We supply machine builders who equip car-body shops. They need a latent lifting mobile robot: a low battery carrier that takes a fixture with a body panel from station to station, raises it and sets it down. At a station the fixture is located and clamped while the carrier may wait underneath. The panel keeps its heading while the carrier turns. Builders refit the fixture for each panel with hand tools. A hoist takes it off, and it must not go back reversed. Floors are dry indoor concrete; lanes are closed to people. The robot recharges unattended and stops at a button or on touch.

Positions are from the turning centre (ahead or behind / across), heights from the floor with the lift down, in mm.

| Need | Target or limit |
|---|---|
| Volume | 500 a year |
| Load, fixture included | 600 kg; centre up to 950 high, 50 fore or aft |
| Carrier and fixture, empty | ≤ 275 kg |
| Carrier without fixture supports | ≤ 1050 × 720 × 280 |
| Turning circle with fixture | ≤ 1350 |
| Speed, empty fixture / full load | ≥ 1.8 / 1.3 m/s |
| Stop from top speed | ≤ 2.5 m |
| Load turned against carrier | endless, ≥ 100°/s |
| Full lift | ≤ 2.5 s |
| Supply; run; recharge | 48 V; 8 h; ≤ 2 h |
| Dips and crowns across the whole lane | 10 |
| Obstacle | 200 mm lying test piece, ISO 3691-4 |
| Carrier's stopping error at station | ≤ 8 in any direction |
| Fixture reseated on carrier | ±0.5 at the panel holes |
| Station rests | 400 high, at ±165 / ±435 |
| Station pins, 20 mm, with clamps | at 0 / ±385 |
| Panel holes for 15 mm pins | 420 ahead / ±322, face 918 high; 290 behind / ±240, face 897 high |
| Panel rest points | 352 ahead / ±230, 852 high; 362 behind / ±238, 915 high |

**Design reasoning**

**What the load does**

- Rolling mass is about 750 kg: 600 kg load, a 135 kg carrier and about 13 kg of posts on its plate.
- The lift raises the load and about 50 kg of its own parts: 6.4 kN.
- The worst of four lifting points carries 3.2 kN: 1.6 kN static, 0.6 kN from the 50 mm offset (294 Nm / 0.24 m / 2) and 1.0 kN from a 1 m/s² stop (457 Nm / 0.24 m / 2).

**Keeping traction under a changing load**

1. Two driven wheels stand at mid-length with four casters, so the carrier turns about the load's centre. Steered wheels would need room to swing beside the battery.

2. Each driven wheel shares a rocker with a rear caster. Sprung wheels lose: a loaded stop needs about 2.3 kN on the two wheels, but the unloaded carrier weighs only 148 × 9.81 = 1.45 kN, so such springs would lift it off its casters. On the rocker, wheel load follows payload. At rest the wheels bear 7.4 kN × 298/438 × 182/322 = 2.8 kN. The 3° travel lets them follow about 11 mm.

3. Every stop is held to 1 m/s². Weight shifting forward then leaves about 2.3 kN on the driven wheels, which asks 750 N / 2300 N = 0.33 friction of the tyres, or about 0.4 with the lift up and the load 50 mm ahead; grip is to be tested.

**Raising 600 kg inside a 253 mm body**

4. Four bell cranks on two cross shafts push the lift frame up through links. Coupling rods tie the shafts together, and two guide rods keep the path vertical. Self-locking screws lose: 6.4 kN × 24 mm/s / 0.35 efficiency is 440 W, above the 400 W servo used here, and a belt joining four screws must pass the floor camera and battery.

5. The throw is 40 mm, swinging 48.6° each way for 60 mm of lift. It needs 6.4 kN × 0.04 m = 256 Nm; a 60 mm throw would need 384 Nm, more than the drive's 313 Nm. The coupling pins are the hardest worked: 2.9 kN × 27.7 mm on a 14 mm stub gives 300 MPa, so they are case-hardened 16MnCr5. The notch at the stub's shoulder and fatigue are still to be worked out.

6. The lift pinion is overhung and tilts under load. A 0.25° lead correction brings its teeth to bear across the face; contact is to be tested.

7. A slewing bearing on the frame carries the plate. The height adds up as 175 to the frame's underside, 30 frame, 36 bearing and 12 plate: 253 mm.

| Axis | Needs | Gives |
|---|---|---|
| Wheel, each | 25 Nm to start at 0.5 m/s² with 2% rolling drag; 36 Nm to stop | 2.39 × 15 × 0.92 = 33 Nm rated, limited to 45; reducer 60 |
| Lift | 256 Nm at the crank, 256 × 18/42 / 0.96 = 114 at the reducer | 313 Nm; reducer 150 |
| Turntable | 85 kg m² (600 kg spread over 0.93 × 0.90 m, 50 mm off centre) to 100°/s in 1.5 s: 99 Nm | 165 Nm |

**A fixture that sits firmly, then floats**

8. The frame uses octagonal 6063 beams, 80 across flats, with 11 mm holes at 30 mm pitch on eight faces. A welded frame would need cutting for each new panel. Screws pull into steel nut bars inside. Dowels in decks and end plates set the beams' pitch; the cast brackets' 12 mm holes let the beams settle before they are tightened.

9. The fixture rests unbolted on four posts and two collars. Close seats 5 mm high locate it, with a 12 mm cone above. Plain close-fitting pins would hold it when the station tries to centre it; here, 17 mm up, it floats ±10 mm. The front seat is 48 mm and the rear bush 46.4 mm across, so it cannot seat reversed.

10. The pads land on the rests after 25 mm of lowering, leaving 35 mm to free the seats. A 10 mm crown under the rear wheels alone takes 10 × 640 / 438 = 15 mm of that at the rear seat, and 20 remain for the 17 that float the fixture; pads landing after 40 mm would leave 5. Raised cross beams clear the rests by 360 + 60 − 400 = 20 mm, of which a dip under the rear wheels takes 10 × 538 / 438 = 12; beams 15 mm lower would strike. A crown also leans the posts by 10 × 445 / 438 = 10 mm, the whole float, so each station's stopping point is taught with the fixture clamped and the posts centred in it. The posts still reach through the fixture, so the carrier waits there. The panel then stands 35 mm higher than on the lowered carrier.

**Power, sensing and cables**

11. Two 24 V, 25 Ah lithium iron phosphate modules in series hold 1.28 kWh. They charge at 20 A through contacts in the rear, dead unless docked.

12. The scanner looks 195 mm above the floor, under the top of the 200 mm test piece, and is tipped 2° forward. Stop buttons and bumper edges act through a safety controller.

13. Fifty-two cables are used. Most of those running lengthwise pass the lift in two ducts; three reach the lift frame by rolling loops. Nothing electric crosses the turntable.

**Making 500 a year**

- Chassis: sand-cast A356 with 2° draft. A welded tray would need 62 separate screw seats on its floor. Both sides are milled and the pivot lugs reamed in line.
- Shells, covers, panels and arches: injection-moulded ABS. Thermoforming cannot give their bosses, and would need every opening trimmed.
- Cranks, links, carriers, plates and decks: laser-cut. Cranks and links are faced, so no stack in the lift's linkage depends on rolled thickness.
- Lift frame: milled aluminium plate. Shafts, pins, posts and guide housings: turned.
- The carrier's brackets: laser-cut sheet with one bend.
- Fixture corners and gussets: investment-cast A356, then drilled.
- Tyres: thermoplastic polyurethane moulded on to turned hubs.
- Bought: servos, reducers, casters, bearings, slewing bearing, battery, drives, computer, safety controller, sensors, buttons and bumper edges.

**Assembly and service**

1. Front casters, bumpers, power parts, drives and ducts go into the chassis.
2. Guides, both cross shafts and the lift motor follow.
3. The lift frame drops into its guides; links, coupling rods and slewing bearing go on.
4. Complete rockers are lowered between their lugs and pinned.
5. Boards, end panels, harness, shells, battery and arches follow.
6. The plate is screwed on, the covers slide under it and the posts go on top.
7. The fixture is built separately and lowered on.

The covers come off with the lift down. For a battery change, the fixture comes off and the plate is raised and turned across. Only the lift's brake holds it there, so its ends must be propped from the floor before anyone reaches under. The two 290 mm steel stands for this aren't in the model yet and must be added before release.

**Check against the brief**

- Volume: processes chosen for 500 a year.
- Load 600 kg: met by calculation; lift 7.7 kN against 6.4 kN.
- Mass: 249 kg estimated, posts included; to be weighed.
- Carrier: met, 940 × 650 × 253 mm.
- Turning circle: met, 2 × √(480² + 362²) = 1202 mm.
- Speed: met by calculation, 2.0 m/s empty and 1.5 m/s loaded.
- Stop: 2²/2 + 0.2 = 2.2 m; to be tested on the shop's floor.
- Turning: met by calculation, endless at 120°/s.
- Lift: 97° at 62°/s takes 1.6 s plus ramps; to be tested.
- Supply: met, 48 V. Eight hours allows 160 W on average, of which electronics take about 45 W, and released brakes and servo drives more. Loaded driving takes 147 N × 1.5 m/s = 220 W at the wheels alone, so the run isn't shown until the buyer gives the share of driving; to be tested on the real route.
- Recharge: 25 Ah / 20 A = 1.25 h plus taper, about 1.5 h; to be tested.
- Dips and crowns: met in the lanes, about 11 mm; met by calculation at the stations, where a dip leaves 8 mm between beams and rests and a crown leaves 20 mm to free the seats.
- Obstacle height: met by calculation at stopping distance. A 10 mm crown under the front casters lifts the scanner 12 mm and tilts its plane up by 10 / 438 × 2.2 m = 50 mm there, over the test piece. The 2° forward tip lowers the plane there by 77 mm, to 195 + 12 + 50 − 77 = 180 mm. In a dip it still passes about 30 mm over the floor at the end of the 2.6 m field. Detection to be tested.
- Stopping error: met on a level floor, 10 mm of float in any direction; the 2 mm to spare allow a heading error of about 0.3°. Met by calculation on a crown with a taught stopping point: the posts' slant in the 63 mm bushes takes 63 × 10 / 438 / 2 = 0.7 mm, and the 1.3 mm to spare allow about 0.2°; to be tested.
- Reseating: the seats' play allows about ±0.3 mm at the farthest panel pin; rocking on the six rests is to be tested.
- Hoisting: not shown; the gussets' 18 mm eyes lie under the decks, so a path for the slings must be worked out.
- Rests, station pins, panel holes and rest points: places and heights met as dimensioned. Pads at ±165 / ±435 come down from 425 to 400, studs stand at 0 / ±385, pin faces at 848 + 70 = 918 and 848 + 49 = 897, rest points at 815 + 37 = 852 and 815 + 100 = 915. The studs' bores are drawn at the pins' own 20 mm; their clearance must still be set.

Weak spots:

- The chassis stands on four points, so a dip under one corner unloads a diagonal. The brief's dips cross the whole lane, so they don't do this.
- The scanner has no safety rating; lanes must stay closed.
- On a crown the scanner looks over the test piece nearer than 0.6 m. A carrier that sets off there relies on its depth camera, which has no safety rating either. The scanner, the deck it looks over and the depth camera under that deck must come down about 10 mm.
- The bumper has 6 mm of travel, so reversing is limited to 0.04 m/s and the last 0.1 m to the dock. Ahead, a touch at full speed still leaves 2.2 m to stop, so the scanner must act first. Whether that will do as a stop on touch is a question to the buyer, not yet answered; if not, the bumper must be deeper and the speed far below the brief's 1.8 m/s, from which a stop takes 1.8 m.

design.py (build123d, millimetres) builds the pieces and their assembly, and ends with product, the parts list, where each made piece names the folder of its shop programs. Its other words: bodies: what moves as one, the first standing still; joins: how the copies of a body hold; joints: a tree, each at 0 in the pose drawn; stops: copies that meet at the end of a range; loops: pins that close a linkage; couples: gears, screws, belts and cables; rolls: how it runs on the floor; cables: drawn only; order: each copy with the way it comes from, and how far; show: about six seconds of the product at work; along: threaded on before the wire is fixed; carries: the load of its use; yearly: how many are made in a year; spec: the ratings, loads, sizes and flows of such a product; drives: what moves each axis; tools: tool points with their payload. Part 1 of 5:

FILE: design.py
"""Latent lifting mobile robot, 600 kg class, carrying a locating fixture for car body panels.

The nose points to -x and the robot's left is -y. The origin lies on the floor between the drive wheels.
"""

from collections import namedtuple
from functools import cache
from math import acos, asin, cos, degrees, pi, radians, sin, sqrt, tan

from build123d import *


SIDES = LEFT, RIGHT = (-1, 1)  # also front and rear
UP, DOWN = (0, 0, 1), (0, 0, -1)
LEAD = 0.5  # lead-in chamfer of shafts and seats
EDGE_BREAK = 0.4  # on cut edges that a hand meets

# ---------------------------------------------------------------- skin
# A plan row is (height, reach of the bowed end, half width, corner radius).
BOW = 640
WALL = 4
SHUT_OFF = 3  # lean of the shells' openings, along which the halves of their moulds meet
GATE_RELIEF, SHELL_GATE_X = (11, 1), 445  # a pocket in the cover's underside clears the scar of the shell's sprue
CLEARANCE, RIM, BELT, TOP = 25, 55, 181, 230  # underside, top of the skirt, top of the shells, top of the covers
APEX, HALF, CORNER = 458, 322, 150
SHELL_ROWS = [(RIM, APEX, HALF, CORNER), (156, 456, 320, 148), (170, 448, 319, 146), (BELT, 428, 316, 138)]
SHELL_ROOM = [(50, 454.1, 318.1, 146), (155, 452, 316, 144), (167, 445, 315.2, 142), (BELT - WALL, 427, 313, 135)]
SHELL_MOUTH = (410, 302, 125)  # inside of the flange under the covers
NOSE = [(462, 50), (457, 84), (415, 128)]  # half of its plan at the skirt
NOSE_ROWS = [(RIM, 0), (176, 2), (BELT, 5)]  # height, set-back
NOSE_ROOM = [(50, WALL), (BELT - WALL, WALL + 2)]
PANEL_OPENING = [(295, 50), (290, 144), (284, 150), (102, 150), (64, 120)]  # half of it, seen from the end
PANEL_JAMB = [(360.5, 50), (365.5, 144), (372.5, 150), (380, 150), (390, 50)]  # seen from the side: blunts the edges of that opening
WINDOW, WINDOW_Z = (90, 44), 150
CROWN_ROWS = [(BELT + 1, 412, 314, 136), (206, 409, 312, 134), (226, 391, 295, 120), (TOP, 380, 286, 112)]
CROWN_ROOM = [(BELT - 1, 410.5, 312.5, 134), (BELT + 2, 408, 310, 131.5), (204.5, 405, 308, 130), (222.5, 389, 293, 118), (TOP - WALL, 379, 285, 111)]
HUMP_ROWS = [(BELT + 1, 345, 240, 80), (222, 341, 236, 76), (TOP, 333, 228, 68)]
HUMP_ROOM = [(BELT - 1, 343.5, 238.5, 78), (BELT + 2, 341, 236, 75.5), (220, 337, 232, 72), (TOP - WALL, 331, 226, 66)]
DECK_PLAN = (427, 315, 137)
RAMP = (88, 38)  # the front cover rises over the wheels between these distances from the axle
GUARD_PLAN = [(-171, 153, 24), (0, 173, 150), (220, 152, 30)]  # half of the lift guard, round which the covers close
GUARD_GAP, GUARD_WALL, GUARD_TOP, GUARD_LUG, GUARD_SCREWS = 3, 3.2, 236, 2.5, (264, 232)
SEAM = 0.4
DECK_DIMPLE, DECK_DIMPLES = (5, 1), [(434, -61), (434, -73)]
COVER_SPLIT = -30  # the front cover is parted beside the scanner
PANEL_PLAN, PANEL_WALL, PANEL_START, PANEL_TOP = (456, 320, 148), 3, 335, 155
PANEL_BEVEL, PANEL_EDGE, PANEL_DIP = 5, 149, [(62, 127), (116, 160)]  # the face's bevel, its top, and half of its dip under the nose
FACET_ANGLE, FACET_REACH = 55, 142.6  # the flat at each end of the face, from the corner's centre
STOP_Y, STOP_Z, STOP_FLOOR, STOP_DISH = 195, 115, 408, 27
BUTTONS = [(-192, 128), (-162, 128), (-162, 100)]  # across the front panel, height
SOUND_HOLES = [(s * 122, 116) for s in SIDES]
SCREEN_AT, SCREEN_VIEW, SCREEN_SCREWS, SCREEN_SEAT = (-187, 114), (100, 50), (116, 44), 5
PANEL_BOSSES = {(y, z): depth for y in (-85, 85) for z, depth in ((85, 19), (135, 15))}  # with the depths of their holes
LIGHT_TOP, LIGHT_FROM, LIGHT_TO, LIGHT_PROUD, LIGHT_FOOT = 75, 167, 233, 2, 3
LENS_COVE, LENS_SEAT = 1.5, 6  # the channel's inside radius, and the flat under a screw's head
LIGHT_DEPTH, LIGHT_BACK, LIGHT_STRIP, LENS_SCREWS = 20, 17.2, (10, 1.8), (200, 42)  # screws: along the side, angle in the corner
ARCH_OUT, ARCH_IN, ARCH_RISE, ARCH_FACE, ARCH_DEPTH = 122, 101, 5, 325, 22
ARCH_SCREW = (121, 40)  # from the axle, height
MUDGUARD, MUDGUARD_WALL = 63, 3.2  # the arch's inner lip reaches in over the whole tyre
BUMPER, BUMPER_Z, BUMPER_SCREW_Z, BUMPER_LEAD = 12, (26, 54), 43, 12.5
BUMPER_RAIL, RAIL_NECK, RAIL_HEAD = 4, 13, (16, 2)
SCANNER_X, SCANNER_Z, SCANNER_BASE, SCANNER_WELL = 399, 160, 52, (76, 2)
SCANNER_TOP, SCAN_PLANE, SCAN_TIP = 225, 195, 2  # it looks under the top of the 200 mm lying test piece of ISO 3691-4, tipped forward for crowns
SHELL_POSTS = [(x, s * y) for x, y in ((290, 296), (405, 134)) for s in SIDES]
KEYHOLE, COVER_RISE, SHOULDER, SHOULDER_HEAD = 14, 9, (7, WALL + 0.2), (12, 3)  # the ways by which a keyhole frees its shoulder screw

# ---------------------------------------------------------------- chassis
FLOOR, PAD, RIB_TOP, DOME_TOP = 35, 46, 70, 96
RIM_WALL, RIB, RIB_Y, CAST_DRAFT, CAST_FILLET = 9, 14, 94, 2, 4
CHASSIS_PLAN = (APEX, 313, CORNER)
SKIRT_END = 256
WHEEL_BAY = (ARCH_IN, 244)  # half length, inner edge
CASTER_X, CASTER_Y = (-320, 300), 200  # the front pair stands under domes of the chassis, the rear pair under the rockers
CASTER_HEIGHT, CASTER_WHEEL, CASTER_TREAD, CASTER_LEG, CASTER_TRAIL, CASTER_PLATE, CASTER_SCREWS = 84, 65, 21, 8, 22, 84, 64
DOME_R, DOME_POCKET, DOME_SEAT, CASTER_OPENING = 73, 62, 58, 130
FRONT_RIB_X, PIVOT_RIB_X, PIVOT_RIB, PIVOT_RIB_TOP, PIVOT_RIB_KNEE = -293, 149, 22, 68, 140
BOARD_X, BOARD, BOARD_SCREWS, BOARD_T = -352, (76, 180), (64, 168), 2
BOARD_SPACERS, PLUG_ROW = (12, 40), 30
# The keyed sockets stand in rows along a board: (row, place along it).
SAFETY_PLUGS = {
    "left drive": (1, -62), "rear bumper": (1, -38), "rear stop": (1, -20), "supply": (1, 0), "contactor": (1, 20), "charge relay": (1, 36),
    "right drive": (1, 62), "outputs": (0, 24), "inputs": (0, 58),
    "left light": (-1, -72), "front stop": (-1, -57), "link": (-1, -32), "scanner": (-1, -4), "front bumper": (-1, 16), "brake release": (-1, 31),
    "reset": (-1, 43), "start": (-1, 58), "right light": (-1, 72),
}
CONTROLLER_PLUGS = {"computer": (1, -66), "zero": (1, -50), "lift up": (1, -36), "lift down": (1, -22), "speaker": (1, 30), "link": (-1, -32)}
BRACKET_X, BRACKET_T, BRACKET_FOOT, BRACKET_HALF, BRACKET_TOP = 428, 2.5, 36, 100, 174
BRACKET_SCREWS = (408, 75)
WINDOW_UNIT, WINDOW_SCREWS, CAMERA_LEAD = (96, 47, 27), (82, 34), (17, -6)  # obstacle camera and charging block
CONTACT, CONTACT_Y, CONTACT_POCKET, CONTACT_WAY = (27.4, 6), 19, (28, 14), 30
CONTACT_STEM, STEM_OUT, RING_LUG = 12, 10, (1, 26)
CONTACT_WASHER = (5.3, 10, 0.5)  # DIN 137
SERVO_DRIVE_AT, SERVO_DRIVE_SCREWS = (-210, 234), (52, 124)
UNIT_AT, UNIT, UNIT_SCREWS = (-122, 207), (76, 66, 70), (90, 46)  # computer on the left, safety controller on the right
CONVERTER_X, CONVERTER_SCREWS = -111, (116, 44)
FLOOR_CAMERA_SCREWS, CAMERA_OPENING = 62, 66
SPEAKER_X, SPEAKER_SCREWS, SPEAKER_OPENING = -235, 62, 40
CONTACTOR_X, RELAY_AT, POWER_SCREWS, FUSE_POST = 185, (235, 286), 64, 100
SOCKET_AT, SOCKET_POST, MINUS_BAR_AT = (RELAY_AT[0], -RELAY_AT[1]), 140, (212, 190)
DUCT_AT, DUCT, DUCT_WALL, DUCT_SCREWS = (-70, 55), (400, 30, 20), 1.5, (-160, 0, 160)
BATTERY_X, BATTERY_Z, BATTERY, BATTERY_BEVEL = (264, 347), 42, (82, 272, 180), 18  # two modules, 8 litres in all
BATTERY_EAR, BATTERY_EAR_T, BATTERY_RAIL_Y = (20, 146), 5, 112
DRAINS = [(x, s * y) for x, y in ((-350, 40), (-148, 285), (90, 160), (330, 70)) for s in SIDES]  # they take the clamping screws for milling, too
STOP_BRACKET_W, STOP_FOOT, STOP_SCREWS = 56, 372, (385, 42)
STAY_W, STAY_T, STAY_ASIDE, STAY_SCREWS, STAY_TOP = 26, 3, 24, (116, 14), 138
LONG_POSTS = [(x, s * y) for x, y in ((-60, 200), (172, 276)) for s in SIDES]
SHORT_POSTS = [(-275, s * 200) for s in SIDES]
ANTENNA_AT = (-320, 245)

# ---------------------------------------------------------------- drive units
WHEEL, WHEEL_W, WHEEL_Y = 190, 56, 292
AXLE = WHEEL / 2
CAP, CAP_FACE, CAP_WALL, CAP_SCREWS = 146, 60, 2.5, 70
MARKER_ANGLE, MARKER_R = 220, 51
CAP_DIMPLE, CAP_DIMPLES = (4, 0.8), (130, 18, 10)
TREAD, HUB_RIM, HUB_WEB, HUB_PILOT, HUB_SCREWS = 8, 150, (12, 22), 25, 42
HUB_GROOVE, HUB_GROOVES, HUB_ANCHOR, HUB_ANCHORS = (8, 2), (10, 38), (8, 4), 12  # the tread keys into these
WHEEL_RATIO, MOTOR_TILT = 15, 20
CARRIER_Y, CARRIER_T, CARRIER_R, CARRIER_PILOT, CARRIER_SCREWS = 248, 12, 52, 64, 80
# Each carrier is a rocker between drive wheel and rear caster, so the body stands on the front casters and the two pivots.
# At 746 kg, with the load's centre 950 high, the front casters lift at 1.97 m/s2; at 1.37 with the lift up and the load 50 aft.
PIVOT_X, PIVOT_Z, ROCK = 140, 66, 3  # degrees each way; the wheel goes 11 above and below the casters
PIVOT_PIN, PIVOT_STUB, PIVOT_GROOVE = 20, 16, (17, 6.5)
PIVOT_JOURNAL = PIVOT_PIN - 0.04  # f7 for its ISO 3547 bushes
PIVOT_HUB, PIVOT_FLANGE, PIVOT_SCREWS = 32, (54, 8), 43
PIVOT_BUSH, PIVOT_COLLAR = (23, 16.5), (30, 1.5)  # ISO 3547 flanged bush
BUSH_FREE, BUSH_PRESS = 0.03, 0.04  # bore and outside of an ISO 3547 bush over their nominal sizes, before it is pressed in
FORK, LUG, LUG_TOP, LUG_STOCK = (220, 272), (34, 24), 84, 3  # the milled faces of the chassis' two lugs
BUFFER, BUFFER_X, SHOE_T = 20, (-120, 235), 30
Servo = namedtuple("Servo", "flange pilot circle screw shaft stator brake encoder")
SERVO_750 = Servo(80, 70, 90, 6, 19, 100, 38, 27)  # standard 80 mm servo face
SERVO_400 = Servo(60, 50, 70, 5, 14, 80, 32, 23)  # standard 60 mm servo face
SERVO_FLANGE, SERVO_SHAFT, PLUG = 8, 30, 12
WHEEL_INPUT = (85, 41)  # the reducer's motor face, and the motor's axis behind the carrier

# ---------------------------------------------------------------- lift
STROKE, THROW, COUPLING_ARM, LINK = 60, 40, 44, 112
SWING = degrees(asin(STROKE / 2 / THROW))  # the cranks stand this far below level with the plate down
TOP_PIN_X, TOP_PIN_LEAD, SHAFT_Z = 120, 33, 106
SHAFT_X = [s * TOP_PIN_X - TOP_PIN_LEAD for s in SIDES]
CRANK_PIN = (THROW * cos(radians(SWING)), -STROKE / 2)
COUPLING_PIN = (-COUPLING_ARM * sin(radians(SWING)), -COUPLING_ARM * cos(radians(SWING)))
TOP_PIN_Z = SHAFT_Z + CRANK_PIN[1] + sqrt(LINK**2 - (TOP_PIN_LEAD - CRANK_PIN[0]) ** 2)
BEARING_BORE, BEARING_OD, BEARING_W = 30, 55, 13  # 6006
BEARING_BLOCK, BLOCK_ARCH, BLOCK_FOOT, FOOT_SCREW = 20, 37, 16, 47
SHAFT_D, CRANK_BORE, CRANK_T, CRANK_HUB = 36, 28, 20, 26
BEARING_Y = RIB_Y - BEARING_BLOCK / 2
CRANK_Y = RIB_Y + BEARING_BLOCK / 2 + 2
CRANK_FACE = CRANK_Y + CRANK_T
CRANK_KEY, KEY_ANGLES = (8, 7, 4), (0, 90)  # DIN 6885: width, height, depth in the shaft; two keys to a crank
CRANK_KEY_L, DRAW = 25, 0.5  # shaft ends stop short, so that the end washers clamp the hubs
INNER_RING_OD, CRANK_SPACER = 38, CRANK_Y - BEARING_Y - BEARING_W
PIN, PIN_STUB, PIN_STUB_L, PIN_COLLAR, LINK_T, EYE, BUSH_OD = 16, 14, 18, 22, 12, 15, 18
LINK_COLLAR, COUPLING_COLLAR, END_PLAY = 4, 21.5, 0.2
CLIP_GROOVE, CLIP_T = 12, 1.3  # DIN 6799
MODULE, BACKLASH, PINION_TEETH, SECTOR_TEETH, RING_TEETH = 3, 0.15, 18, 42, 108
SECTOR_SPAN = (11, 25)  # first and last tooth, counted from the crank arm
PINION_T, PINION_HUB, END_WASHER = 20, 42, (36, 3)
LIFT_HELIX = 0.25  # degrees, right hand: a lead correction, so that the overhung lift pinion bears across its face under load
Seat = namedtuple("Seat", "bore length key key_length")
LIFT_SEAT, TURN_SEAT = Seat(25, 40, (8, 7, 4), 36), Seat(20, PINION_T, (6, 6, 3.5), 18)  # the reducers' shafts, keys to DIN 6885
LIFT_RATIO, LIFT_MESH, LIFT_PILOT, LIFT_SCREWS, LIFT_REDUCER_L = 125, 155, 80, 100, 130
LIFT_CENTRES = MODULE * (SECTOR_TEETH + PINION_TEETH) / 2
LIFT_PINION = (LIFT_CENTRES * cos(radians(LIFT_MESH)), LIFT_CENTRES * sin(radians(LIFT_MESH)))
ROD, STOP_PAD = 20, 3
LINEAR_BORE, LINEAR_OD, LINEAR_L = ROD + 0.06, 32, 42  # plain bushes of the LM20 size
DOWEL, FOOT_DOWEL = (6, 16), 30  # ISO 2338
DOWEL_BOSS_Y = RIB_Y - 1  # the dowels' bosses stand inboard, so that their cast flanks clear the cranks
DOWEL_WAY = DOWEL[0] + 0.05  # reamer: a dowel is pressed into chassis or shoe, and slips into block or carrier
GUIDE_X, GUIDE_FLANGE, GUIDE_SCREWS, GUIDE_SHOULDER, GUIDE_SOCKET = -TOP_PIN_LEAD, 84, 68, 5, 20
FRAME_Z, FRAME_T, FRAME_HALF, FRAME_POCKET = 175, 30, 140, (168, 18)
GUIDE_PILOT = (34, 6)
GUIDE_Z = RIB_TOP - GUIDE_PILOT[1]
GUIDE_H = FRAME_Z - STOP_PAD - GUIDE_Z
CIRCLIP, CIRCLIP_RIM = (33.7, 1.3), 4  # DIN 472 32: groove, and the bearing's depth under the mouth
GUIDE_WAY, STOP_WASHER = 26, (24, 8)
GUIDE_STOP = GUIDE_H - CIRCLIP_RIM - LINEAR_L - GUIDE_SHOULDER
LIFT_ROD_Z = GUIDE_Z + GUIDE_STOP - STROKE
SWITCH_AT, SWITCH_Z, FLAG_Y, FLAG_TIP = (56, 10), (79, 131), 38, 75  # the switches trip 4 before each stop

# ---------------------------------------------------------------- turntable
PLATE_TOP, PLATE_T, PLATE_PLAN, PLATE_OPENING = 253, 12, (405, 300, 85), 220
PLATE_Z = PLATE_TOP - PLATE_T
EYE_HOLES, SPARE_HOLES, EDGE_HOLE_X = (272, 228), (372, 150), 185
RING_Z, RING_STEP, RING_BORE, RACE, RING_SCREWS = FRAME_Z + FRAME_T, 5, 184, 250, (216, 278)
RING_PILOT = (RING_BORE - 0.05, 3)
TURN_RATIO, TURN_MESH, TURN_PILOT, TURN_SCREWS, TURN_INPUT = 25, -20, 50, 70, (62, 45)
TURN_CENTRES = MODULE * (RING_TEETH + PINION_TEETH) / 2
TURN_PINION = (TURN_CENTRES * cos(radians(TURN_MESH)), TURN_CENTRES * sin(radians(TURN_MESH)))
ZERO_AT, ZERO_GAP, LOAD_CAMERA_SCREWS, FRAME_CABLE_HOLE = (186, 10), 2.5, 42, (10, -48)

# ---------------------------------------------------------------- fixture
BEAM, BEAM_WALL, SPOKE, BEAM_HUB, BEAM_BORE, PITCH = 80, 5, 4, 26, 18, 30
NUT_BAR, NUT_BAR_END, FRAME_DOWEL = (15, 10), 11, 12
DOWEL_GRIP, DOWEL_SLIP = FRAME_DOWEL - 0.02, FRAME_DOWEL + 0.05  # reamers: a dowel is pressed into its plate and slips into its beam
BAY_X, BAY_Y, LOW_Z = 8 * PITCH, 4 * PITCH, 400  # raised, the low beams pass 20 over the stations' rests
HIGH_Z = LOW_Z + 12 * PITCH
CROSS_BEAM, TOP_BEAM, TOP_BEAM_X = 31 * PITCH, 30 * PITCH, -PITCH / 2
TIE_BEAM, UPRIGHT = 2 * BAY_X - BEAM, HIGH_Z - LOW_Z - BEAM
SADDLE, SADDLE_START, SADDLE_L, SADDLE_CORNER, WEB, STAR, KNOT = 5, 19, 138, 12, 8, 86, 20
SADDLE_SCREWS = [k * PITCH for k in (2, 3, 4)]
SADDLE_HOLE = 12  # ISO 273 coarse: a saddle shifts 1 each way, to where the dowels put its beam
SLAB = 15
SHELF_Z, DECK_Z = LOW_Z + BEAM / 2, HIGH_Z + BEAM / 2
SHELF = [(262, CROSS_BEAM / 2, 2), (262, 302, 8), (168, 302, 28), (168, 205, 12)]
FRONT_DECK = [(215, 335, 2), (410, 385, 2), (455, 385, 2), (480, 362, 2)]
REAR_DECK = [(220, 335, 2), (335, 335, 2), (388, 268, 2), (420, 160, 2)]
WING_T, WING_LEG, WING_ARM, WING_REACH, WING_DROP = 20, 40, 38, 335, 145
WING_SCREWS = (250, 310)
END_PLATE, END_PLATE_Z = (270, 138), 367
POST_X, POST_FLANGE, POST_SCREWS, POST_STEP = 342, (85, 10), 68, 327
POST_PILOT = (25, 8)
LOCATOR, LOCATOR_Z, LOCATOR_SCREWS, LOCATOR_BORE = (95, 100, 62), 372, (64, 24), 70
SUPPORT_AT, SUPPORT_D, SUPPORT_PAD_L, SUPPORT_FOOT, SUPPORT_SCREWS = (125, 245), 44, 60, (100, 50, 15), 70
STATION_PAD_AT, STATION_PAD = (165, 435), (50, 75)
STUD_Y, STUD_SCREWS = 385, 56
FRONT_PIN_AT, REAR_PIN_AT, HOLDER, PIN_SEAT = (420, 322), (290, 240), (66, 33), 20
REST_AT, REST_BLOCK, REST_SCREWS = (352, 230), (100, 70, 37), 60
REST_POST_AT, REST_POST = (362, 238), (32, 100)

# ---------------------------------------------------------------- holes and sketches that many pieces share
THREAD_PITCH = {3: 0.5, 4: 0.7, 5: 0.8, 6: 1, 8: 1.25, 10: 1.5, 12: 1, 16: 1, 22: 1.5}
CLEARANCE_HOLE = {3: 3.4, 4: 4.5, 5: 5.5, 6: 6.6, 8: 9, 10: 11}
Bore = namedtuple("Bore", "at along kind d depth blind mouth")


def bores(kind, points, z, d, depth, along=DOWN, blind=False, mouth=0):
    """Holes that start at points in the plane z, or at points in space where z is None."""
    return [Bore(tuple(p) if z is None else (*p, z), tuple(along), kind, d, depth, blind, mouth) for p in points]


def tapped(points, z, size, depth, along=DOWN, blind=False):
    return bores("tap", points, z, size, depth, along, blind)


def clear(points, z, size, depth, along=DOWN):
    return bores("drill", points, z, CLEARANCE_HOLE[size], depth, along)


def sunk(points, z, size, depth, along=DOWN):
    return bores("drill", points, z, CLEARANCE_HOLE[size], depth, along, mouth=round(2.24 * size, 2))  # ISO 10642 head


def reamed(points, z, d, depth, along=DOWN, blind=False):
    return bores("ream", points, z, d, depth, along, blind, d + 2 * LEAD)


def run_out(hole):
    """Diameter and depth of what the drill leaves under a blind thread or a blind reamed hole."""
    if hole.kind == "tap":
        pitch = THREAD_PITCH[hole.d]
        return round(hole.d - pitch + 0.001, 1), hole.depth + 3 * pitch
    return round(hole.d - 0.3, 1), hole.depth + 0.5


@cache
def hole_form(hole):
    r = hole.d / 2
    points = [(0, 0.1), (hole.mouth / 2, 0.1), (hole.mouth / 2, 0), (r, r - hole.mouth / 2)] if hole.mouth else [(0, 0.1), (r, 0.1)]
    if hole.blind and hole.kind != "drill":
        core, deep = run_out(hole)
        points += [(r, -hole.depth), (core / 2, -hole.depth), (core / 2, -deep), (0, -deep)]
    else:
        deep = hole.depth + (0 if hole.blind else 0.5)
        points += [(r, -deep), (0, -deep)]
    with BuildPart() as form:
        revolve(outline(points, Plane.XZ), Axis.Z)
    return form.part


def drill(holes):
    """Takes the holes out of the part that is being built."""
    forms = [mouth_of(h) * hole_form(h._replace(at=None, along=None)) for h in holes]
    add(forms, mode=Mode.SUBTRACT, clean=False)


def at(point, z=UP, x=None):
    return Plane(origin=point, x_dir=x, z_dir=z).location


def mouth_of(hole):
    return at(hole.at, -Vector(hole.along))


def polar(r, angle):
    return r * cos(radians(angle)), r * sin(radians(angle))


def ring(d, count, start=0, centre=(0, 0)):
    return [tuple(c + p for c, p in zip(centre, polar(d / 2, start + k * 360 / count))) for k in range(count)]


def grid(a, b, centre=(0, 0)):
    return [(centre[0] + i * a / 2, centre[1] + j * b / 2) for i in SIDES for j in SIDES]


def pair(x, y):
    return [(x, -y), (x, y)]


def both_sides(half):
    """A half outline and its mirror image across the first axis."""
    return half + [(p[0], -p[1], *p[2:]) for p in reversed(half)]


def both_ends(half):
    """A half outline and its mirror image across the second axis."""
    return half + [(-p[0], *p[1:]) for p in reversed(half)]


def level(z):
    return Plane.XY.offset(z)


def edges_at(part, *heights):
    """The level edges at those heights."""
    return [e for e in part.edges() if any(all(abs((e @ t).Z - z) < 0.01 for t in (0, 0.5, 1)) for z in heights)]


def outline(points, plane=Plane.XY):
    """A polygon; a third number rounds that corner."""
    with BuildSketch(plane) as sketch:
        Polygon(*[p[:2] for p in points], align=None)
        for x, y, r in (p for p in points if len(p) == 3):
            fillet(sketch.vertices().sort_by_distance((x, y, 0))[0], r)
    return sketch.sketch


def discs(d, plane=Plane.XY, points=((0, 0),)):
    with BuildSketch(plane) as sketch:
        with Locations(*points):
            Circle(d / 2)
    return sketch.sketch


def slab(a, b, r=0, plane=Plane.XY, centre=(0, 0)):
    with BuildSketch(plane) as sketch:
        with Locations(centre):
            RectangleRounded(a, b, r) if r else Rectangle(a, b)
    return sketch.sketch


def plan(z, apex, half, corner, bow=BOW):
    """The body's plan: bowed ends, round corners and straight sides."""
    cx, cy = corner_centre(apex, half, corner, bow)
    grow = bow / (bow - corner)
    tx, ty = apex - bow + (cx - apex + bow) * grow, cy * grow
    with BuildSketch(level(z)) as sketch:
        with BuildLine():
            for s in (1, -1):
                ThreePointArc((s * tx, -s * ty), (s * apex, 0), (s * tx, s * ty))
                RadiusArc((s * tx, s * ty), (s * cx, s * half), -corner)
                Line((s * cx, s * half), (-s * cx, s * half))
                RadiusArc((-s * cx, s * half), (-s * tx, s * ty), -corner)
        make_face()
    return sketch.sketch


def corner_centre(apex, half, corner, bow=BOW):
    return apex - bow + sqrt((bow - corner) ** 2 - (half - corner) ** 2), half - corner


def inset(z, sizes, by):
    """A plan that runs parallel to another one."""
    return plan(z, *(v - by for v in (*sizes, BOW)))


def stepped(*steps, lead=LEAD):
    """The (radius, z) line of a turned piece from its (diameter, length) steps, with the outer edges chamfered."""
    line, z = [], 0
    for k, (d, length) in enumerate(steps):
        r = d / 2
        before = steps[k - 1][0] / 2 if k else 0
        after = steps[k + 1][0] / 2 if k + 1 < len(steps) else 0
        line += [(r - lead, z), (r, z + lead)] if r - before > 1.5 * lead else [(r, z)]
        z += length
        line += [(r, z - lead), (r - lead, z)] if r - after > 1.5 * lead else [(r, z)]
    return line


def bored(*steps, mouths_only=False):
    """The (radius, z) line of a stepped bore, with a lead-in at each mouth and at each step."""
    inverse = [(1000 - d, length) for d, length in steps]
    line = stepped(*inverse)
    if mouths_only:
        line = line[:2] + stepped(*inverse, lead=0)[2:-2] + line[-2:]
    return [(500 - r, z) for r, z in dict.fromkeys(line)]


def half_section(line, bore=None):
    bore = bore or [(0, line[0][1]), (0, line[-1][1])]
    return outline(line + bore[::-1], Plane.XZ)


def groove(d, floor, start, width):
    """The points of a square groove in a turned line."""
    return [(d / 2, start), (floor / 2, start), (floor / 2, start + width), (d / 2, start + width)]


def gear(teeth, plane=Plane.XY):
    """Involute teeth of 20 degrees; one of them stands on the x axis."""
    pitch = MODULE * teeth / 2
    base, tip, root = pitch * cos(radians(20)), pitch + MODULE, pitch - 1.25 * MODULE

    def half_angle(r):
        roll = acos(min(base / r, 1))
        return degrees((pi * MODULE / 2 - BACKLASH) / (2 * pitch) + tan(radians(20)) - radians(20) - tan(roll) + roll)

    start = max(base, root)
    flank = [start, (start + tip) / 2, tip]
    with BuildSketch(plane) as sketch:
        with BuildLine():
            for k in range(teeth):
                a = k * 360 / teeth
                for s in SIDES:
                    ThreePointArc(*[polar(r, a + s * half_angle(r)) for r in flank])
                    if start > root:
                        Line(polar(root, a + s * half_angle(root)), polar(start, a + s * half_angle(start)))
                RadiusArc(polar(tip, a - half_angle(tip)), polar(tip, a + half_angle(tip)), -tip)
                RadiusArc(polar(root, a + half_angle(root)), polar(root, a + 360 / teeth - half_angle(root)), -root)
        make_face()
    return sketch.sketch


def mesh_angle(line, wheel_angle, wheel_teeth):
    """The angle at which a pinion stands in mesh with a wheel, where their centres lie along line."""
    return line + 180 + (line - wheel_angle) * wheel_teeth / PINION_TEETH + 180 / PINION_TEETH


def keyway_top(bore, key):
    return bore / 2 - key[2] + key[1] + 0.3


def keyway(bore, key, angle=0):
    top = keyway_top(bore, key)
    return slab(top, key[0], plane=Plane.XY.rotated((0, 0, angle)), centre=(top / 2, 0))


def bent_strip(points, thickness, plane):
    """The section of sheet with one bend, square or nearly so, from its middle line; the inside radius is one thickness."""
    start, knee, end = (Vector(*p) for p in points)
    u, v = ((p - knee).normalized() * thickness / 2 for p in (start, end))
    corners = [(start + v,), (knee + u + v, thickness), (end + u,), (end - u,), (knee - u - v, 2 * thickness), (start - v,)]
    return outline([(p.X, p.Y, *r) for p, *r in corners], plane)


# ================================================================ skin
# Shells, covers and panels are drawn at the +x end; those of the nose are turned round in the assembly.
# A moulding is its outer form less the room that the core fills. Its inside corners are rounded with up to half the wall
SHELL_HOLES = sunk(SHELL_POSTS, BELT, 5, WALL)


def nose_plan(z, back):
    return outline(both_sides([(x - back, y - back * k / 3) for k, (x, y) in enumerate(NOSE)] + [(380, NOSE[-1][1] - back)]), level(z))


def horseshoe(r, centre, bottom, plane, spread=1):
    """An arch whose legs spread by so many degrees."""  # straight legs under the axle
    knee, rise = polar(r, spread)
    foot = knee + (centre + rise - bottom) * tan(radians(spread))
    with BuildSketch(plane) as sketch:
        with BuildLine():
            ThreePointArc((knee, centre + rise), (0, centre + r), (-knee, centre + rise))
            Polyline((-knee, centre + rise), (-foot, bottom), (foot, bottom), (knee, centre + rise))
        make_face()
    return sketch.sketch


@cache
def shell_form():
    with BuildPart() as form:
        loft([plan(*row) for row in SHELL_ROWS], ruled=True)
        loft([nose_plan(*row) for row in NOSE_ROWS], ruled=True)
        split(bisect_by=Plane.YZ.offset(60))
        drill(SHELL_HOLES)
    return form.part


@cache
def shell_openings(lights):
    """For the end panel, the wheel arches and the lights; all are open below."""
    with BuildPart() as openings:
        extrude(outline(both_ends(PANEL_OPENING), Plane.YZ.offset(340)), amount=160)
        extrude(outline(PANEL_JAMB, Plane.XZ), amount=360, both=True)
        extrude(horseshoe(ARCH_OUT + 1, AXLE, 45, Plane.XZ, SHUT_OFF), amount=360, both=True)
        if lights:
            extrude(outline([(LIGHT_FROM - 2, 48), (500, 48), (500, LIGHT_TOP + 0.5), (LIGHT_FROM - 0.5, LIGHT_TOP + 0.5)], Plane.XZ), amount=360, both=True)
        split(bisect_by=level(BELT + 5), keep=Keep.BOTTOM)
    return openings.part


@cache
def shell_room(lights):
    with BuildPart() as nose:
        loft([nose_plan(*row) for row in NOSE_ROOM], ruled=True)
        fillet(edges_at(nose, BELT - WALL), WALL / 2)
    with BuildPart() as room:
        loft([plan(*row) for row in SHELL_ROOM], ruled=True)
        fillet(edges_at(room, BELT - WALL), 0.4 * WALL)
        add(nose.part)
        with BuildSketch(level(BELT - WALL - 1)):
            add(plan(0, *SHELL_MOUTH))
            add(slab(80, 110, 10, centre=(400, 0)))
            add(discs(26, points=SHELL_POSTS), mode=Mode.SUBTRACT)
        extrude(amount=10)
        add(shell_openings(lights))
    return room.part


def window_plug(reach=470):
    with BuildPart() as plug:
        extrude(slab(*WINDOW, 6, Plane.YZ.offset(453), (0, WINDOW_Z)), amount=reach - 453, taper=-2)
    return plug.part


def shell(lights):
    with BuildPart() as part:
        add(shell_form())
        add(shell_room(lights), mode=Mode.SUBTRACT)
        add(window_plug(), mode=Mode.SUBTRACT)
    return part.part


def make_front_shell():
    return shell(lights=True)


def make_rear_shell():
    return shell(lights=False)


# Each cover hangs in keyholes and has its screws beyond the lifting plate, so that it comes off with the lift down:
# the rear one rearward, the front cover to the left and the service cover to the right
COVER_HOLES = clear(SHELL_POSTS[2:], BELT + WALL, 5, WALL)


def keyhole(post, angle):
    """Adds a keyhole to the room that is being built; its wide end lies that way from the post."""
    seat = Plane((*post, TOP - WALL - 1), x_dir=(*polar(1, angle), 0), z_dir=UP)
    extrude(slab(KEYHOLE + SHOULDER[0], SHOULDER[0] + 0.6, 3, seat, (KEYHOLE / 2 - 1, 0)), amount=WALL + 2, taper=1)
    extrude(discs(SHOULDER_HEAD[0] + 1.5, seat, [(KEYHOLE, 0)]), amount=WALL + 2, taper=1)


def ramp(back):
    """What lies behind the slope in which the front cover rises over the wheels."""
    slope = (RAMP[0] - RAMP[1]) / (TOP - BELT - WALL)
    return outline([(-20, 170), (RAMP[0] + 15 * slope - back, 170), (RAMP[1] - 10 * slope - back, TOP + 10), (-20, TOP + 10)], Plane.XZ)


@cache
def cover_form(end):
    with BuildPart() as edge:
        loft([inset(z, DECK_PLAN, by) for z, by in ((BELT, 0), (BELT + 2 * WALL, 1), (TOP + 1, 2))], ruled=True)
        loft([nose_plan(BELT, 10), nose_plan(BELT + 2 * WALL, 11)], ruled=True)
    with BuildPart() as form:
        loft([plan(*row) for row in CROWN_ROWS], ruled=True)
        if end < 0:
            extrude(ramp(0), amount=340, both=True, mode=Mode.INTERSECT)
            loft([plan(*row) for row in HUMP_ROWS], ruled=True)
            fillet([e for e in form.edges(Select.NEW) if e.center().X > 0 and BELT + 2 < e.center().Z < TOP - 1], WALL / 2)
        extrude(slab(2 * APEX, 2 * HALF, plane=level(BELT + WALL)), amount=-2 * WALL)
        fillet(form.edges(Select.NEW), WALL / 2)
        add(edge.part, mode=Mode.INTERSECT)
        split(bisect_by=Plane.YZ.offset(-10))
        if end < 0:
            extrude(slab(SCANNER_WELL[0], SCANNER_WELL[0], 8, level(BELT + WALL), (SCANNER_X, 0)), amount=-SCANNER_WELL[1], taper=45, mode=Mode.SUBTRACT)
            extrude(discs(DECK_DIMPLE[0], level(BELT + WALL), DECK_DIMPLES), amount=-DECK_DIMPLE[1], taper=30, mode=Mode.SUBTRACT)
        drill(COVER_HOLES)
    return form.part


def guard_plan(z, by, end=1):
    """The lift guard's plan, drawn in by so much; end turns it round."""
    return outline(both_sides([(end * (x - by * ((x > 0) - (x < 0))), y - by, r - by) for x, y, r in GUARD_PLAN]), level(z))


def guard_way(end):
    with BuildPart() as way:
        loft([guard_plan(220, -GUARD_GAP - 1, end), guard_plan(TOP + 5, -GUARD_GAP, end)], ruled=True)
    return way.part


def hump_room():
    with BuildPart() as room:
        loft([plan(*row) for row in HUMP_ROOM], ruled=True)
        fillet(edges_at(room, *[row[0] for row in HUMP_ROOM[2:]]), WALL / 2)
    return room.part


@cache
def cover_room(end):
    with BuildPart() as room:
        loft([plan(*row) for row in CROWN_ROOM], ruled=True)
        if end < 0:
            extrude(ramp(1.5 * WALL), amount=340, both=True, mode=Mode.INTERSECT)
            fillet(room.faces().sort_by(lambda face: face.normal_at().X)[-1].edges().sort_by(Axis.Z)[1:], WALL / 2)
            add(hump_room())
            hatch = both_ends([(-COVER_SPLIT, COVER_SPLIT), (-COVER_SPLIT, -COVER_SPLIT, 8)])
            extrude(outline(hatch, Plane((SCANNER_X, 0, 178))), amount=12, taper=1)
            for x, y in LONG_POSTS[:2] + SHORT_POSTS:
                keyhole((-x, y), -90 if y > 0 else 90)
        else:
            for post in LONG_POSTS[2:]:
                keyhole(post, 180)
        extrude(discs(GATE_RELIEF[0], level(BELT), [(SHELL_GATE_X, 0)]), amount=GATE_RELIEF[1], taper=55)
        add(guard_way(end))
        extrude(horseshoe(ARCH_OUT + 1, AXLE, 45, Plane.XZ), amount=340, both=True)
        extrude(outline([(-30, 172), (SEAM + 0.6, 172), (SEAM, 238), (-30, 238)], Plane.XZ), amount=345, both=True)
    return room.part


def half_cover_form(side):
    with BuildPart() as form:
        add(cover_form(-1))
        split(bisect_by=Plane((0, COVER_SPLIT + SEAM * side, BELT), z_dir=(0, side, -tan(radians(1)))))
    return form.part


def cover(form, room):
    with BuildPart() as part:
        add(form)
        add(room, mode=Mode.SUBTRACT)
    return part.part


def make_front_cover():
    return cover(half_cover_form(1), cover_room(-1))


def make_service_cover():
    return cover(half_cover_form(-1), cover_room(-1))


def make_rear_cover():
    return cover(cover_form(1), cover_room(1))


PANEL_BOW = BOW - APEX + PANEL_PLAN[0]
PANEL_CORNER = corner_centre(*PANEL_PLAN, PANEL_BOW)


def on_panel(y, z, sunk_by=0):
    """A plane that touches the end panel's outer face."""
    r = PANEL_BOW
    out = Vector(sqrt(r * r - y * y), y, 0) / r
    return Plane(origin=Vector(APEX - BOW, 0, z) + out * (r - sunk_by), x_dir=(-out.Y, out.X, 0), z_dir=out)


def panel_edge(x, lights):
    """The panel seen from the end; its edges draw together toward the apex."""
    d = (x - PANEL_START) * tan(radians(0.6))
    foot = [(LIGHT_TO - 1 - d, RIM + 0.3 + d), (LIGHT_TO - 1 - d, LIGHT_TOP + 0.5 + d), (330, LIGHT_TOP + 0.5 + d)] if lights else [(330, RIM + 0.3 + d)]
    notch = (WINDOW_UNIT[0] / 2 + 1 + d, WINDOW_Z - WINDOW_UNIT[1] / 2 - 0.5 - d)
    return outline(both_ends(foot + [(330, PANEL_TOP - d), (notch[0], PANEL_TOP - d), notch]), Plane.YZ.offset(x))


def panel_holes(end):
    """Holes that are drilled after moulding, square to the curved wall."""
    if end < 0:
        spots = [(on_panel(*spot), 16.2) for spot in BUTTONS] + [(on_panel(*spot), 8) for spot in SOUND_HOLES]
        return [h for p, d in spots for h in bores("drill", [p.origin], None, d, PANEL_WALL, -p.z_dir)]
    seat = on_panel(*SCREEN_AT, SCREEN_SEAT)
    return clear([seat.from_local_coords(p) for p in grid(*SCREEN_SCREWS)], None, 3, PANEL_WALL, -seat.z_dir)


def screen_recess():
    seat = on_panel(*SCREEN_AT, SCREEN_SEAT)
    with BuildPart() as recess:
        loft([slab(128, 56, 4, seat), slab(140, 62, 6, seat.offset(7))], ruled=True)
        fillet(recess.faces().sort_by_distance(seat.origin)[0].edges(), PANEL_WALL / 2)
    return recess.part


@cache
def panel_form(end):
    with BuildPart() as form:
        add(panel_face(0))
        loft([panel_edge(x, end < 0) for x in (PANEL_START, 460)], ruled=True, mode=Mode.INTERSECT)
        extrude(discs(2 * STOP_DISH, Plane.YZ.offset(STOP_FLOOR), [(STOP_Y, STOP_Z)]), amount=40, taper=-18, mode=Mode.SUBTRACT)
        fillet(form.faces().sort_by_distance((STOP_FLOOR, STOP_Y, STOP_Z))[0].edges(), PANEL_WALL / 2)
        extrude(discs(22.4, Plane.YZ.offset(STOP_FLOOR + 1), [(STOP_Y, STOP_Z)]), amount=-5, taper=1, mode=Mode.SUBTRACT)  # 22 mm panel hole
        if end > 0:
            add(screen_recess(), mode=Mode.SUBTRACT)
    return form.part


def panel_plan(by, z=20):
    return plan(z, *(v - by for v in PANEL_PLAN), PANEL_BOW - by)


@cache
def panel_face(by):
    """The bevelled face, which stands in the shell's opening, on its flange; by draws both in."""
    top = PANEL_EDGE - 0.4 * by
    facet = [tuple(Vector(PANEL_CORNER) + Vector(FACET_REACH - by, -along).rotate(Axis.Z, FACET_ANGLE))[:2] for along in (150, 0)]
    with BuildPart() as face:
        loft([panel_plan(by), panel_plan(by, top - PANEL_BEVEL), panel_plan(by + PANEL_BEVEL + 1, top + 1)], ruled=True)
        extrude(outline(both_sides(facet + [(300, facet[1][1])])), amount=PANEL_TOP, dir=UP, mode=Mode.INTERSECT)
        dip = [[(y, z - fall - 1.4 * by) for y, z in PANEL_DIP] + [(PANEL_DIP[1][0], 180)] for fall in (0, 20)]
        loft([outline(both_ends(half), Plane.YZ.offset(x)) for half, x in zip(dip, (440, 460))], ruled=True, mode=Mode.SUBTRACT)
        extrude(panel_plan(by + PANEL_BEVEL), amount=170)
        flange = panel_plan(by + PANEL_BEVEL, 0).wire()
        bevel = [e for e in face.edges() for p in [e @ 0.5] if e.length > 40 and p.X > PANEL_START and AXLE < p.Z < PANEL_TOP]
        heel = [e for e in bevel for p in [e @ 0.5] if flange.distance_to((p.X, p.Y, 0)) < 0.1]
        fillet([e for e in bevel if e not in heel] if by else heel, PANEL_WALL / 2)
    return face.part


@cache
def panel_room(end):
    with BuildPart() as room:
        extrude(panel_plan(PANEL_WALL - 0.05, 10), amount=190)
        extrude(discs(2 * STOP_DISH + 4, Plane.YZ.offset(STOP_FLOOR - PANEL_WALL), [(STOP_Y, STOP_Z)]), amount=42, taper=-18, mode=Mode.SUBTRACT)
        fillet(room.edges(Select.NEW), PANEL_WALL / 2)
        for spot, depth in PANEL_BOSSES.items():
            extrude(discs(8, Plane.YZ.offset(BRACKET_X), [spot]), amount=23, taper=-1, mode=Mode.SUBTRACT)
            fillet(room.edges(Select.NEW), PANEL_WALL / 4)
            extrude(discs(3.2, Plane.YZ.offset(BRACKET_X - 1), [spot]), amount=depth + 1, taper=0.5)
        if end > 0:
            back = on_panel(*SCREEN_AT, SCREEN_SEAT + PANEL_WALL)
            loft([slab(132, 60, 6, back), slab(144, 66, 8, back.offset(7))], ruled=True, mode=Mode.SUBTRACT)
            fillet(room.edges(Select.NEW), PANEL_WALL / 2)
        add(panel_face(PANEL_WALL), mode=Mode.INTERSECT)
        if end > 0:
            loft([slab(SCREEN_VIEW[0] + 4.4, SCREEN_VIEW[1] + 1, 4, back.offset(-1)), slab(*SCREEN_VIEW, 3, back.offset(PANEL_WALL + 1))], ruled=True)
    return room.part


def panel(end):
    with BuildPart() as part:
        add(panel_form(end))
        add(panel_room(end), mode=Mode.SUBTRACT)
        drill(panel_holes(end))
    return part.part


def make_front_panel():
    return panel(-1)


def make_rear_panel():
    return panel(1)


def on_rim(angle, z, by=0):
    """A plane on the outside of the chassis' corner or bow, where that faces the given way."""
    cx, cy = corner_centre(*CHASSIS_PLAN)
    on_bow = abs(sin(radians(angle))) < cy / (BOW - CORNER)
    centre, r = ((APEX - BOW, 0), BOW) if on_bow else ((cx, cy if angle > 0 else -cy), CORNER)
    out = Vector(*polar(1, angle))
    return Plane(origin=Vector(*centre, z) + out * (r - by), x_dir=UP, z_dir=out)


def lens_screws(side):
    return [(LENS_SCREWS[0], side * (HALF - RIM_WALL / 2)), tuple(on_rim(side * LENS_SCREWS[1], 0, RIM_WALL / 2).origin)[:2]]


def lens_holes(side):
    return clear(lens_screws(side), RIM + LIGHT_FOOT, 3, LIGHT_FOOT)


def lens_plan(z, by):
    return inset(z, (APEX, HALF, CORNER), by - LIGHT_PROUD)


def lens_ends(side, z, by):
    return outline([(LIGHT_FROM + by, side * (LIGHT_TO + by)), (480, side * (LIGHT_TO + by)), (480, side * 340), (LIGHT_FROM + by, side * 340)], level(z))


@cache
def lens_channel():
    with BuildPart() as room:
        loft([lens_plan(RIM + LIGHT_FOOT, 3.4), lens_plan(LIGHT_TOP + 1, 3.1)], ruled=True)
        loft([lens_plan(RIM + LIGHT_FOOT, LIGHT_BACK), lens_plan(LIGHT_TOP + 1, LIGHT_BACK + 0.3)], ruled=True, mode=Mode.SUBTRACT)
        fillet(edges_at(room, RIM + LIGHT_FOOT), LENS_COVE)
    return room.part


def lens(side):
    """A channel: the strip is stuck to its back wall and shines out through the front one."""
    with BuildPart() as part:
        loft([lens_plan(RIM, 0), lens_plan(LIGHT_TOP - 1, 0.35), lens_plan(LIGHT_TOP, 1.2)], ruled=True)
        loft([lens_plan(RIM - 1, LIGHT_DEPTH), lens_plan(LIGHT_TOP + 1, LIGHT_DEPTH - 0.3)], ruled=True, mode=Mode.SUBTRACT)
        add(lens_channel(), mode=Mode.SUBTRACT)
        loft([lens_ends(side, RIM - 1, 0), lens_ends(side, LIGHT_TOP + 1, 0.4)], ruled=True, mode=Mode.INTERSECT)
        extrude(discs(LENS_SEAT, level(RIM + LIGHT_FOOT), lens_screws(side)), amount=LENS_COVE, taper=-1, mode=Mode.SUBTRACT)
        drill(lens_holes(side))
    return part.part


def make_left_lens():
    return lens(1)


def make_right_lens():
    return lens(-1)


STRIP_Z, STRIP_END = RIM + 12, 1


def make_light_strip(side):
    with BuildPart() as part:
        extrude(lens_plan(STRIP_Z, LIGHT_BACK - LIGHT_STRIP[1]), amount=LIGHT_STRIP[0] / 2, both=True)
        add(lens_channel(), mode=Mode.INTERSECT)
        extrude(lens_ends(side, RIM, STRIP_END), amount=25, dir=UP, mode=Mode.INTERSECT)
    return part.part


# The arch lies face up: x along the robot, y its height, z outward from the skirt.
ARCH_WALL = ARCH_FACE - HALF
ARCH_FOOT = (RIM + 1.6, RIM + 0.6)  # its height at the back and under the face: the mould parts along this slope
ARCH_HOLES = sunk([(s * ARCH_SCREW[0], ARCH_SCREW[1]) for s in SIDES], ARCH_WALL, 4, ARCH_WALL)


@cache
def arch_form():
    back = ARCH_WALL - ARCH_DEPTH
    with BuildPart() as form:
        rows = [(back, ARCH_OUT + 0.4, ARCH_FOOT[0]), (-1, ARCH_OUT, ARCH_FOOT[1]), (ARCH_WALL, ARCH_OUT - 3, RIM + 0.5)]
        loft([horseshoe(r, AXLE, bottom, level(z), SHUT_OFF) for z, r, bottom in rows], ruled=True)
        extrude(outline(both_ends([(ARCH_SCREW[0] + 10, CLEARANCE + 2, 4), (ARCH_SCREW[0] + 10, RIM - 3, 4), (ARCH_OUT, ARCH_FOOT[1]), (ARCH_OUT - 4, RIM + 6)])), amount=ARCH_WALL)
        rows = [(ARCH_WALL - MUDGUARD, ARCH_IN + MUDGUARD_WALL - 0.6, ARCH_FOOT[0] + 0.6), (back, ARCH_IN + MUDGUARD_WALL, ARCH_FOOT[0])]
        loft([horseshoe(r, AXLE + ARCH_RISE, bottom, level(z)) for z, r, bottom in rows], ruled=True)
        rows = [(ARCH_WALL - MUDGUARD, ARCH_IN + 0.6), (back, ARCH_IN), (1, ARCH_IN + 0.4), (ARCH_WALL + 1, ARCH_IN + 3)]
        loft([horseshoe(r, AXLE + ARCH_RISE, 10, level(z)) for z, r in rows], ruled=True, mode=Mode.SUBTRACT)
        extrude(slab(1, 30, plane=level(ARCH_WALL + 1), centre=(0, AXLE + ARCH_OUT - 8)), amount=-1.6, mode=Mode.SUBTRACT)  # seam
        drill(ARCH_HOLES)
    return form.part


@cache
def arch_room():
    back = ARCH_WALL - ARCH_DEPTH
    with BuildPart() as room:
        rows = [(back, ARCH_OUT - 2.4), (-2, ARCH_OUT - 2.8), (0, ARCH_OUT - 4.4)]
        loft([horseshoe(r, AXLE, RIM - 1, level(z), SHUT_OFF) for z, r in rows], ruled=True)
        loft([horseshoe(r, AXLE + ARCH_RISE, 10, level(z)) for z, r in ((back, ARCH_IN + MUDGUARD_WALL), (1, ARCH_IN + MUDGUARD_WALL + 0.6))], ruled=True, mode=Mode.SUBTRACT)
        fillet([e for e in edges_at(room, *[z for z, _ in rows[1:]]) if e.center().Y > RIM], ARCH_WALL / 2)
    return room.part


def make_wheel_arch():
    with BuildPart() as part:
        add(arch_form())
        add(arch_room(), mode=Mode.SUBTRACT)
    return part.part


BUMPER_ANGLES = (-66, -16, 0, 16, 66)

BUMPER_HOLES = [h for a in BUMPER_ANGLES for p in [on_rim(a, BUMPER_SCREW_Z, -BUMPER_RAIL)] for h in sunk([p.origin], None, 4, BUMPER_RAIL, -p.z_dir)]
RAIL_WAYS = [h for s in SIDES for p in [on_rim(s * BUMPER_LEAD, BUMPER_SCREW_Z, -BUMPER_RAIL)] for h in bores("drill", [p.origin], None, 7, BUMPER_RAIL, -p.z_dir)]
BUMPER_START = Plane((corner_centre(*CHASSIS_PLAN)[0], CHASSIS_PLAN[1], 0), x_dir=(0, 1, 0), z_dir=(1, 0, 0))


def bumper_path():
    return Wire([e for e in plan(0, *CHASSIS_PLAN).edges() if e.center().X > BUMPER_START.origin.X])


def rail_section():
    under_head = BUMPER_RAIL - RAIL_HEAD[1]
    half = [(0, RAIL_NECK / 2), (under_head, RAIL_NECK / 2), (under_head, RAIL_HEAD[0] / 2), (BUMPER_RAIL, RAIL_HEAD[0] / 2)]
    return [(out, BUMPER_SCREW_Z + z) for out, z in both_sides(half)]


def make_bumper_rail():
    with BuildPart() as part:
        sweep(outline(rail_section(), BUMPER_START), bumper_path())
        drill(BUMPER_HOLES + RAIL_WAYS)
    return part.part


def make_bumper():
    """A safety edge with two sealed lips; its foot is clipped over the rail once that is screwed on."""
    low, high = BUMPER_Z
    mid = (low + high) / 2
    lips = [(0, low), (BUMPER, low, 5), (BUMPER, mid - 1, 4), (7, mid - 1), (7, mid + 1), (BUMPER, mid + 1, 4), (BUMPER, high, 5), (0, high)]
    with BuildPart() as part:
        sweep(outline(lips + rail_section(), BUMPER_START), bumper_path())
    return part.part


# ================================================================ chassis but for its skirt
FRONT_CASTERS, REAR_CASTERS = (pair(x, CASTER_Y) for x in CASTER_X)
CASTERS = FRONT_CASTERS + REAR_CASTERS
LUG_Y = (FORK[0] + LUG_STOCK - LUG[1] / 2, FORK[1] - LUG_STOCK + LUG[1] / 2)
LUG_SPOTS = [p for y in LUG_Y for p in pair(PIVOT_X, y)]
LUG_T = LUG[1] - LUG_STOCK
BUFFER_SPOTS = [p for x in BUFFER_X for p in pair(x, CARRIER_Y + CARRIER_T / 2)]
GEAR_PLATE_FOOT = FRONT_RIB_X - SHAFT_X[0]
GUIDE_SPOTS = pair(GUIDE_X, RIB_Y)
RIB_SCREWS = [(x + s * FOOT_SCREW, y) for x in SHAFT_X for s in SIDES for y in (-RIB_Y, RIB_Y) if (x, s, y) != (SHAFT_X[0], -1, RIB_Y)]
RIB_SCREWS += [(FRONT_RIB_X, RIB_Y)] + [(x + s * GUIDE_SCREWS / 2, y) for x, y in GUIDE_SPOTS for s in SIDES]
RIB_DOWELS = [p for x in SHAFT_X for p in grid(2 * FOOT_DOWEL, 2 * RIB_Y, (x, 0))]
DOWEL_BOSSES = [p for x in SHAFT_X for p in grid(2 * FOOT_DOWEL, 2 * DOWEL_BOSS_Y, (x, 0))]
SWITCH_FEET = [(SWITCH_AT[0], SWITCH_AT[1] - y) for y in (14, 28)]
BATTERY_EARS = [p for x, e in zip(BATTERY_X, SIDES) for p in pair(x + e * BATTERY_EAR[0], BATTERY_EAR[1])]
BATTERY_RAILS = [[(x + e * 30, s * BATTERY_RAIL_Y) for x, e in zip(BATTERY_X, SIDES)] for s in SIDES]
SOCKET_POSTS = ring(POWER_SCREWS, 2, 0, SOCKET_AT)
PAD_THREADS = {  # on pads of the floor, by thread
    3: grid(*BOARD_SCREWS, (BOARD_X, 0)),
    4: [p for spot in pair(*SERVO_DRIVE_AT) for p in grid(*SERVO_DRIVE_SCREWS, spot)] + grid(*CONVERTER_SCREWS, (CONVERTER_X, 0))
    + [p for spot in pair(*UNIT_AT) for p in grid(*UNIT_SCREWS, spot)] + [p for x in DUCT_SCREWS for p in pair(DUCT_AT[0] + x, DUCT_AT[1])]
    + grid(FLOOR_CAMERA_SCREWS, FLOOR_CAMERA_SCREWS) + pair(SPEAKER_X, SPEAKER_SCREWS / 2) + SWITCH_FEET,
    5: LONG_POSTS + pair(CONTACTOR_X, POWER_SCREWS / 2) + ring(POWER_SCREWS, 2, 0, RELAY_AT) + SOCKET_POSTS + ring(POWER_SCREWS, 2, 90, MINUS_BAR_AT),
    6: grid(2 * BRACKET_SCREWS[0], 2 * BRACKET_SCREWS[1]) + BUFFER_SPOTS + BATTERY_EARS,
}
STAY_SEAT = Pos(PANEL_CORNER[0], -PANEL_CORNER[1]) * Rot(0, 0, -FACET_ANGLE) * Pos(0, STAY_ASIDE)
STAY_SPOTS = [tuple((STAY_SEAT * Pos(*p)).position)[:2] for p in pair(STAY_SCREWS[0], STAY_SCREWS[1] / 2)]
STOP_SPOTS = [(STOP_SCREWS[0], STOP_Y + s * STOP_SCREWS[1] / 2) for s in SIDES]
ANGLE_SPOTS = [(e * x, e * y) for e in SIDES for x, y in STAY_SPOTS + STOP_SPOTS]
SHELL_POST_SPOTS = [(s * x, y) for s in SIDES for x, y in SHELL_POSTS]
# Bosses by the height at which they are faced: (centre, radius).
BOSSES = {
    PAD: [(p, 11 if p in BUFFER_SPOTS else 8) for spots in PAD_THREADS.values() for p in spots],
    RIM: [(p, 10) for p in SHELL_POST_SPOTS],
    RIB_TOP: [(p, 10) for p in RIB_SCREWS + DOWEL_BOSSES] + [(p, 22) for p in GUIDE_SPOTS],
    DOME_TOP: [(p, 9) for p in ANGLE_SPOTS] + [(p, DOME_R - 2) for p in FRONT_CASTERS],
}
LOW_RIB_TOP = RIB_TOP - 5
CHASSIS_OPENINGS = [((0, 0), CAMERA_OPENING), ((SPEAKER_X, 0), SPEAKER_OPENING)] + [(p, CASTER_OPENING) for p in REAR_CASTERS]
DRAIN_HOLES = clear(DRAINS, FLOOR, 6, FLOOR - CLEARANCE)
GUIDE_SEATS = reamed(GUIDE_SPOTS, RIB_TOP, *GUIDE_PILOT)
PIVOT_LOCKS = tapped(pair(PIVOT_X, FORK[1] + LUG_T / 2), LUG_TOP, 6, LUG_TOP - PIVOT_Z - PIVOT_PIN / 2 + 1)
CHASSIS_TOP_HOLES = (
    [h for size, spots in PAD_THREADS.items() for h in tapped(spots, PAD, size, 13, blind=True)]
    + tapped(SHELL_POST_SPOTS, RIM, 5, 13, blind=True)
    + tapped([(-x, y) for s in SIDES for x, y in lens_screws(s)], RIM, 3, 9, blind=True)
    + tapped(RIB_SCREWS, RIB_TOP, 8, 22, blind=True)
    + reamed(RIB_DOWELS, RIB_TOP, DOWEL[0], DOWEL[1] / 2, blind=True)
    + tapped(SHORT_POSTS + pair(*ANTENNA_AT), DOME_TOP, 5, DOME_TOP - CASTER_HEIGHT)
    + tapped(ANGLE_SPOTS, DOME_TOP, 5, 13, blind=True)
    + tapped([p for c in FRONT_CASTERS for p in grid(CASTER_SCREWS, CASTER_SCREWS, c)], DOME_TOP, 8, DOME_TOP - CASTER_HEIGHT)
    + bores("drill", GUIDE_SPOTS, RIB_TOP, GUIDE_WAY, RIB_TOP - CLEARANCE)
    + PIVOT_LOCKS
)
# Both lugs of a side are reamed in line.
PIVOT_HOLES = [
    h for s in SIDES for y, d in ((FORK[1] + LUG_T + 1, PIVOT_PIN), (FORK[0], PIVOT_STUB))
    for h in reamed([(PIVOT_X, s * y, PIVOT_Z)], None, d, LUG_T + 1, (0, -s, 0))
]
BUMPER_WAYS = [
    h for s in SIDES for p in [on_rim(s * BUMPER_LEAD, BUMPER_SCREW_Z)]
    for h in bores("drill", [(s * p.origin.X, s * p.origin.Y, BUMPER_SCREW_Z)], None, 7, RIM_WALL + 1, (-s * p.z_dir.X, -s * p.z_dir.Y, 0))
]
CHASSIS_SIDE_HOLES = [
    h for s in SIDES for a in BUMPER_ANGLES for o, n in [(on_rim(a, BUMPER_SCREW_Z).origin, on_rim(a, 0).z_dir)]
    for h in tapped([(s * o.X, s * o.Y, o.Z)], None, 4, RIM_WALL + 1, (-s * n.X, -s * n.Y, 0))
] + BUMPER_WAYS + [h for s in SIDES for h in tapped([(e * ARCH_SCREW[0], s * HALF, ARCH_SCREW[1]) for e in SIDES], None, 4, RIM_WALL + 1, (0, -s, 0))]


def skirt_corners(by):
    """The straight sides, which stand out between the bumpers."""
    quarter = [(SKIRT_END - by / 3, HALF - by), (SKIRT_END + 24 - by * 5 / 3, HALF - 18)]
    return both_ends(both_sides(quarter))


def wheel_bays(z, by):
    with BuildSketch(level(z)) as sketch:
        with Locations(*pair(0, WHEEL_BAY[1] + 60)):
            RectangleRounded(2 * (WHEEL_BAY[0] - by), 2 * (60 - by), 10)
    return sketch.sketch
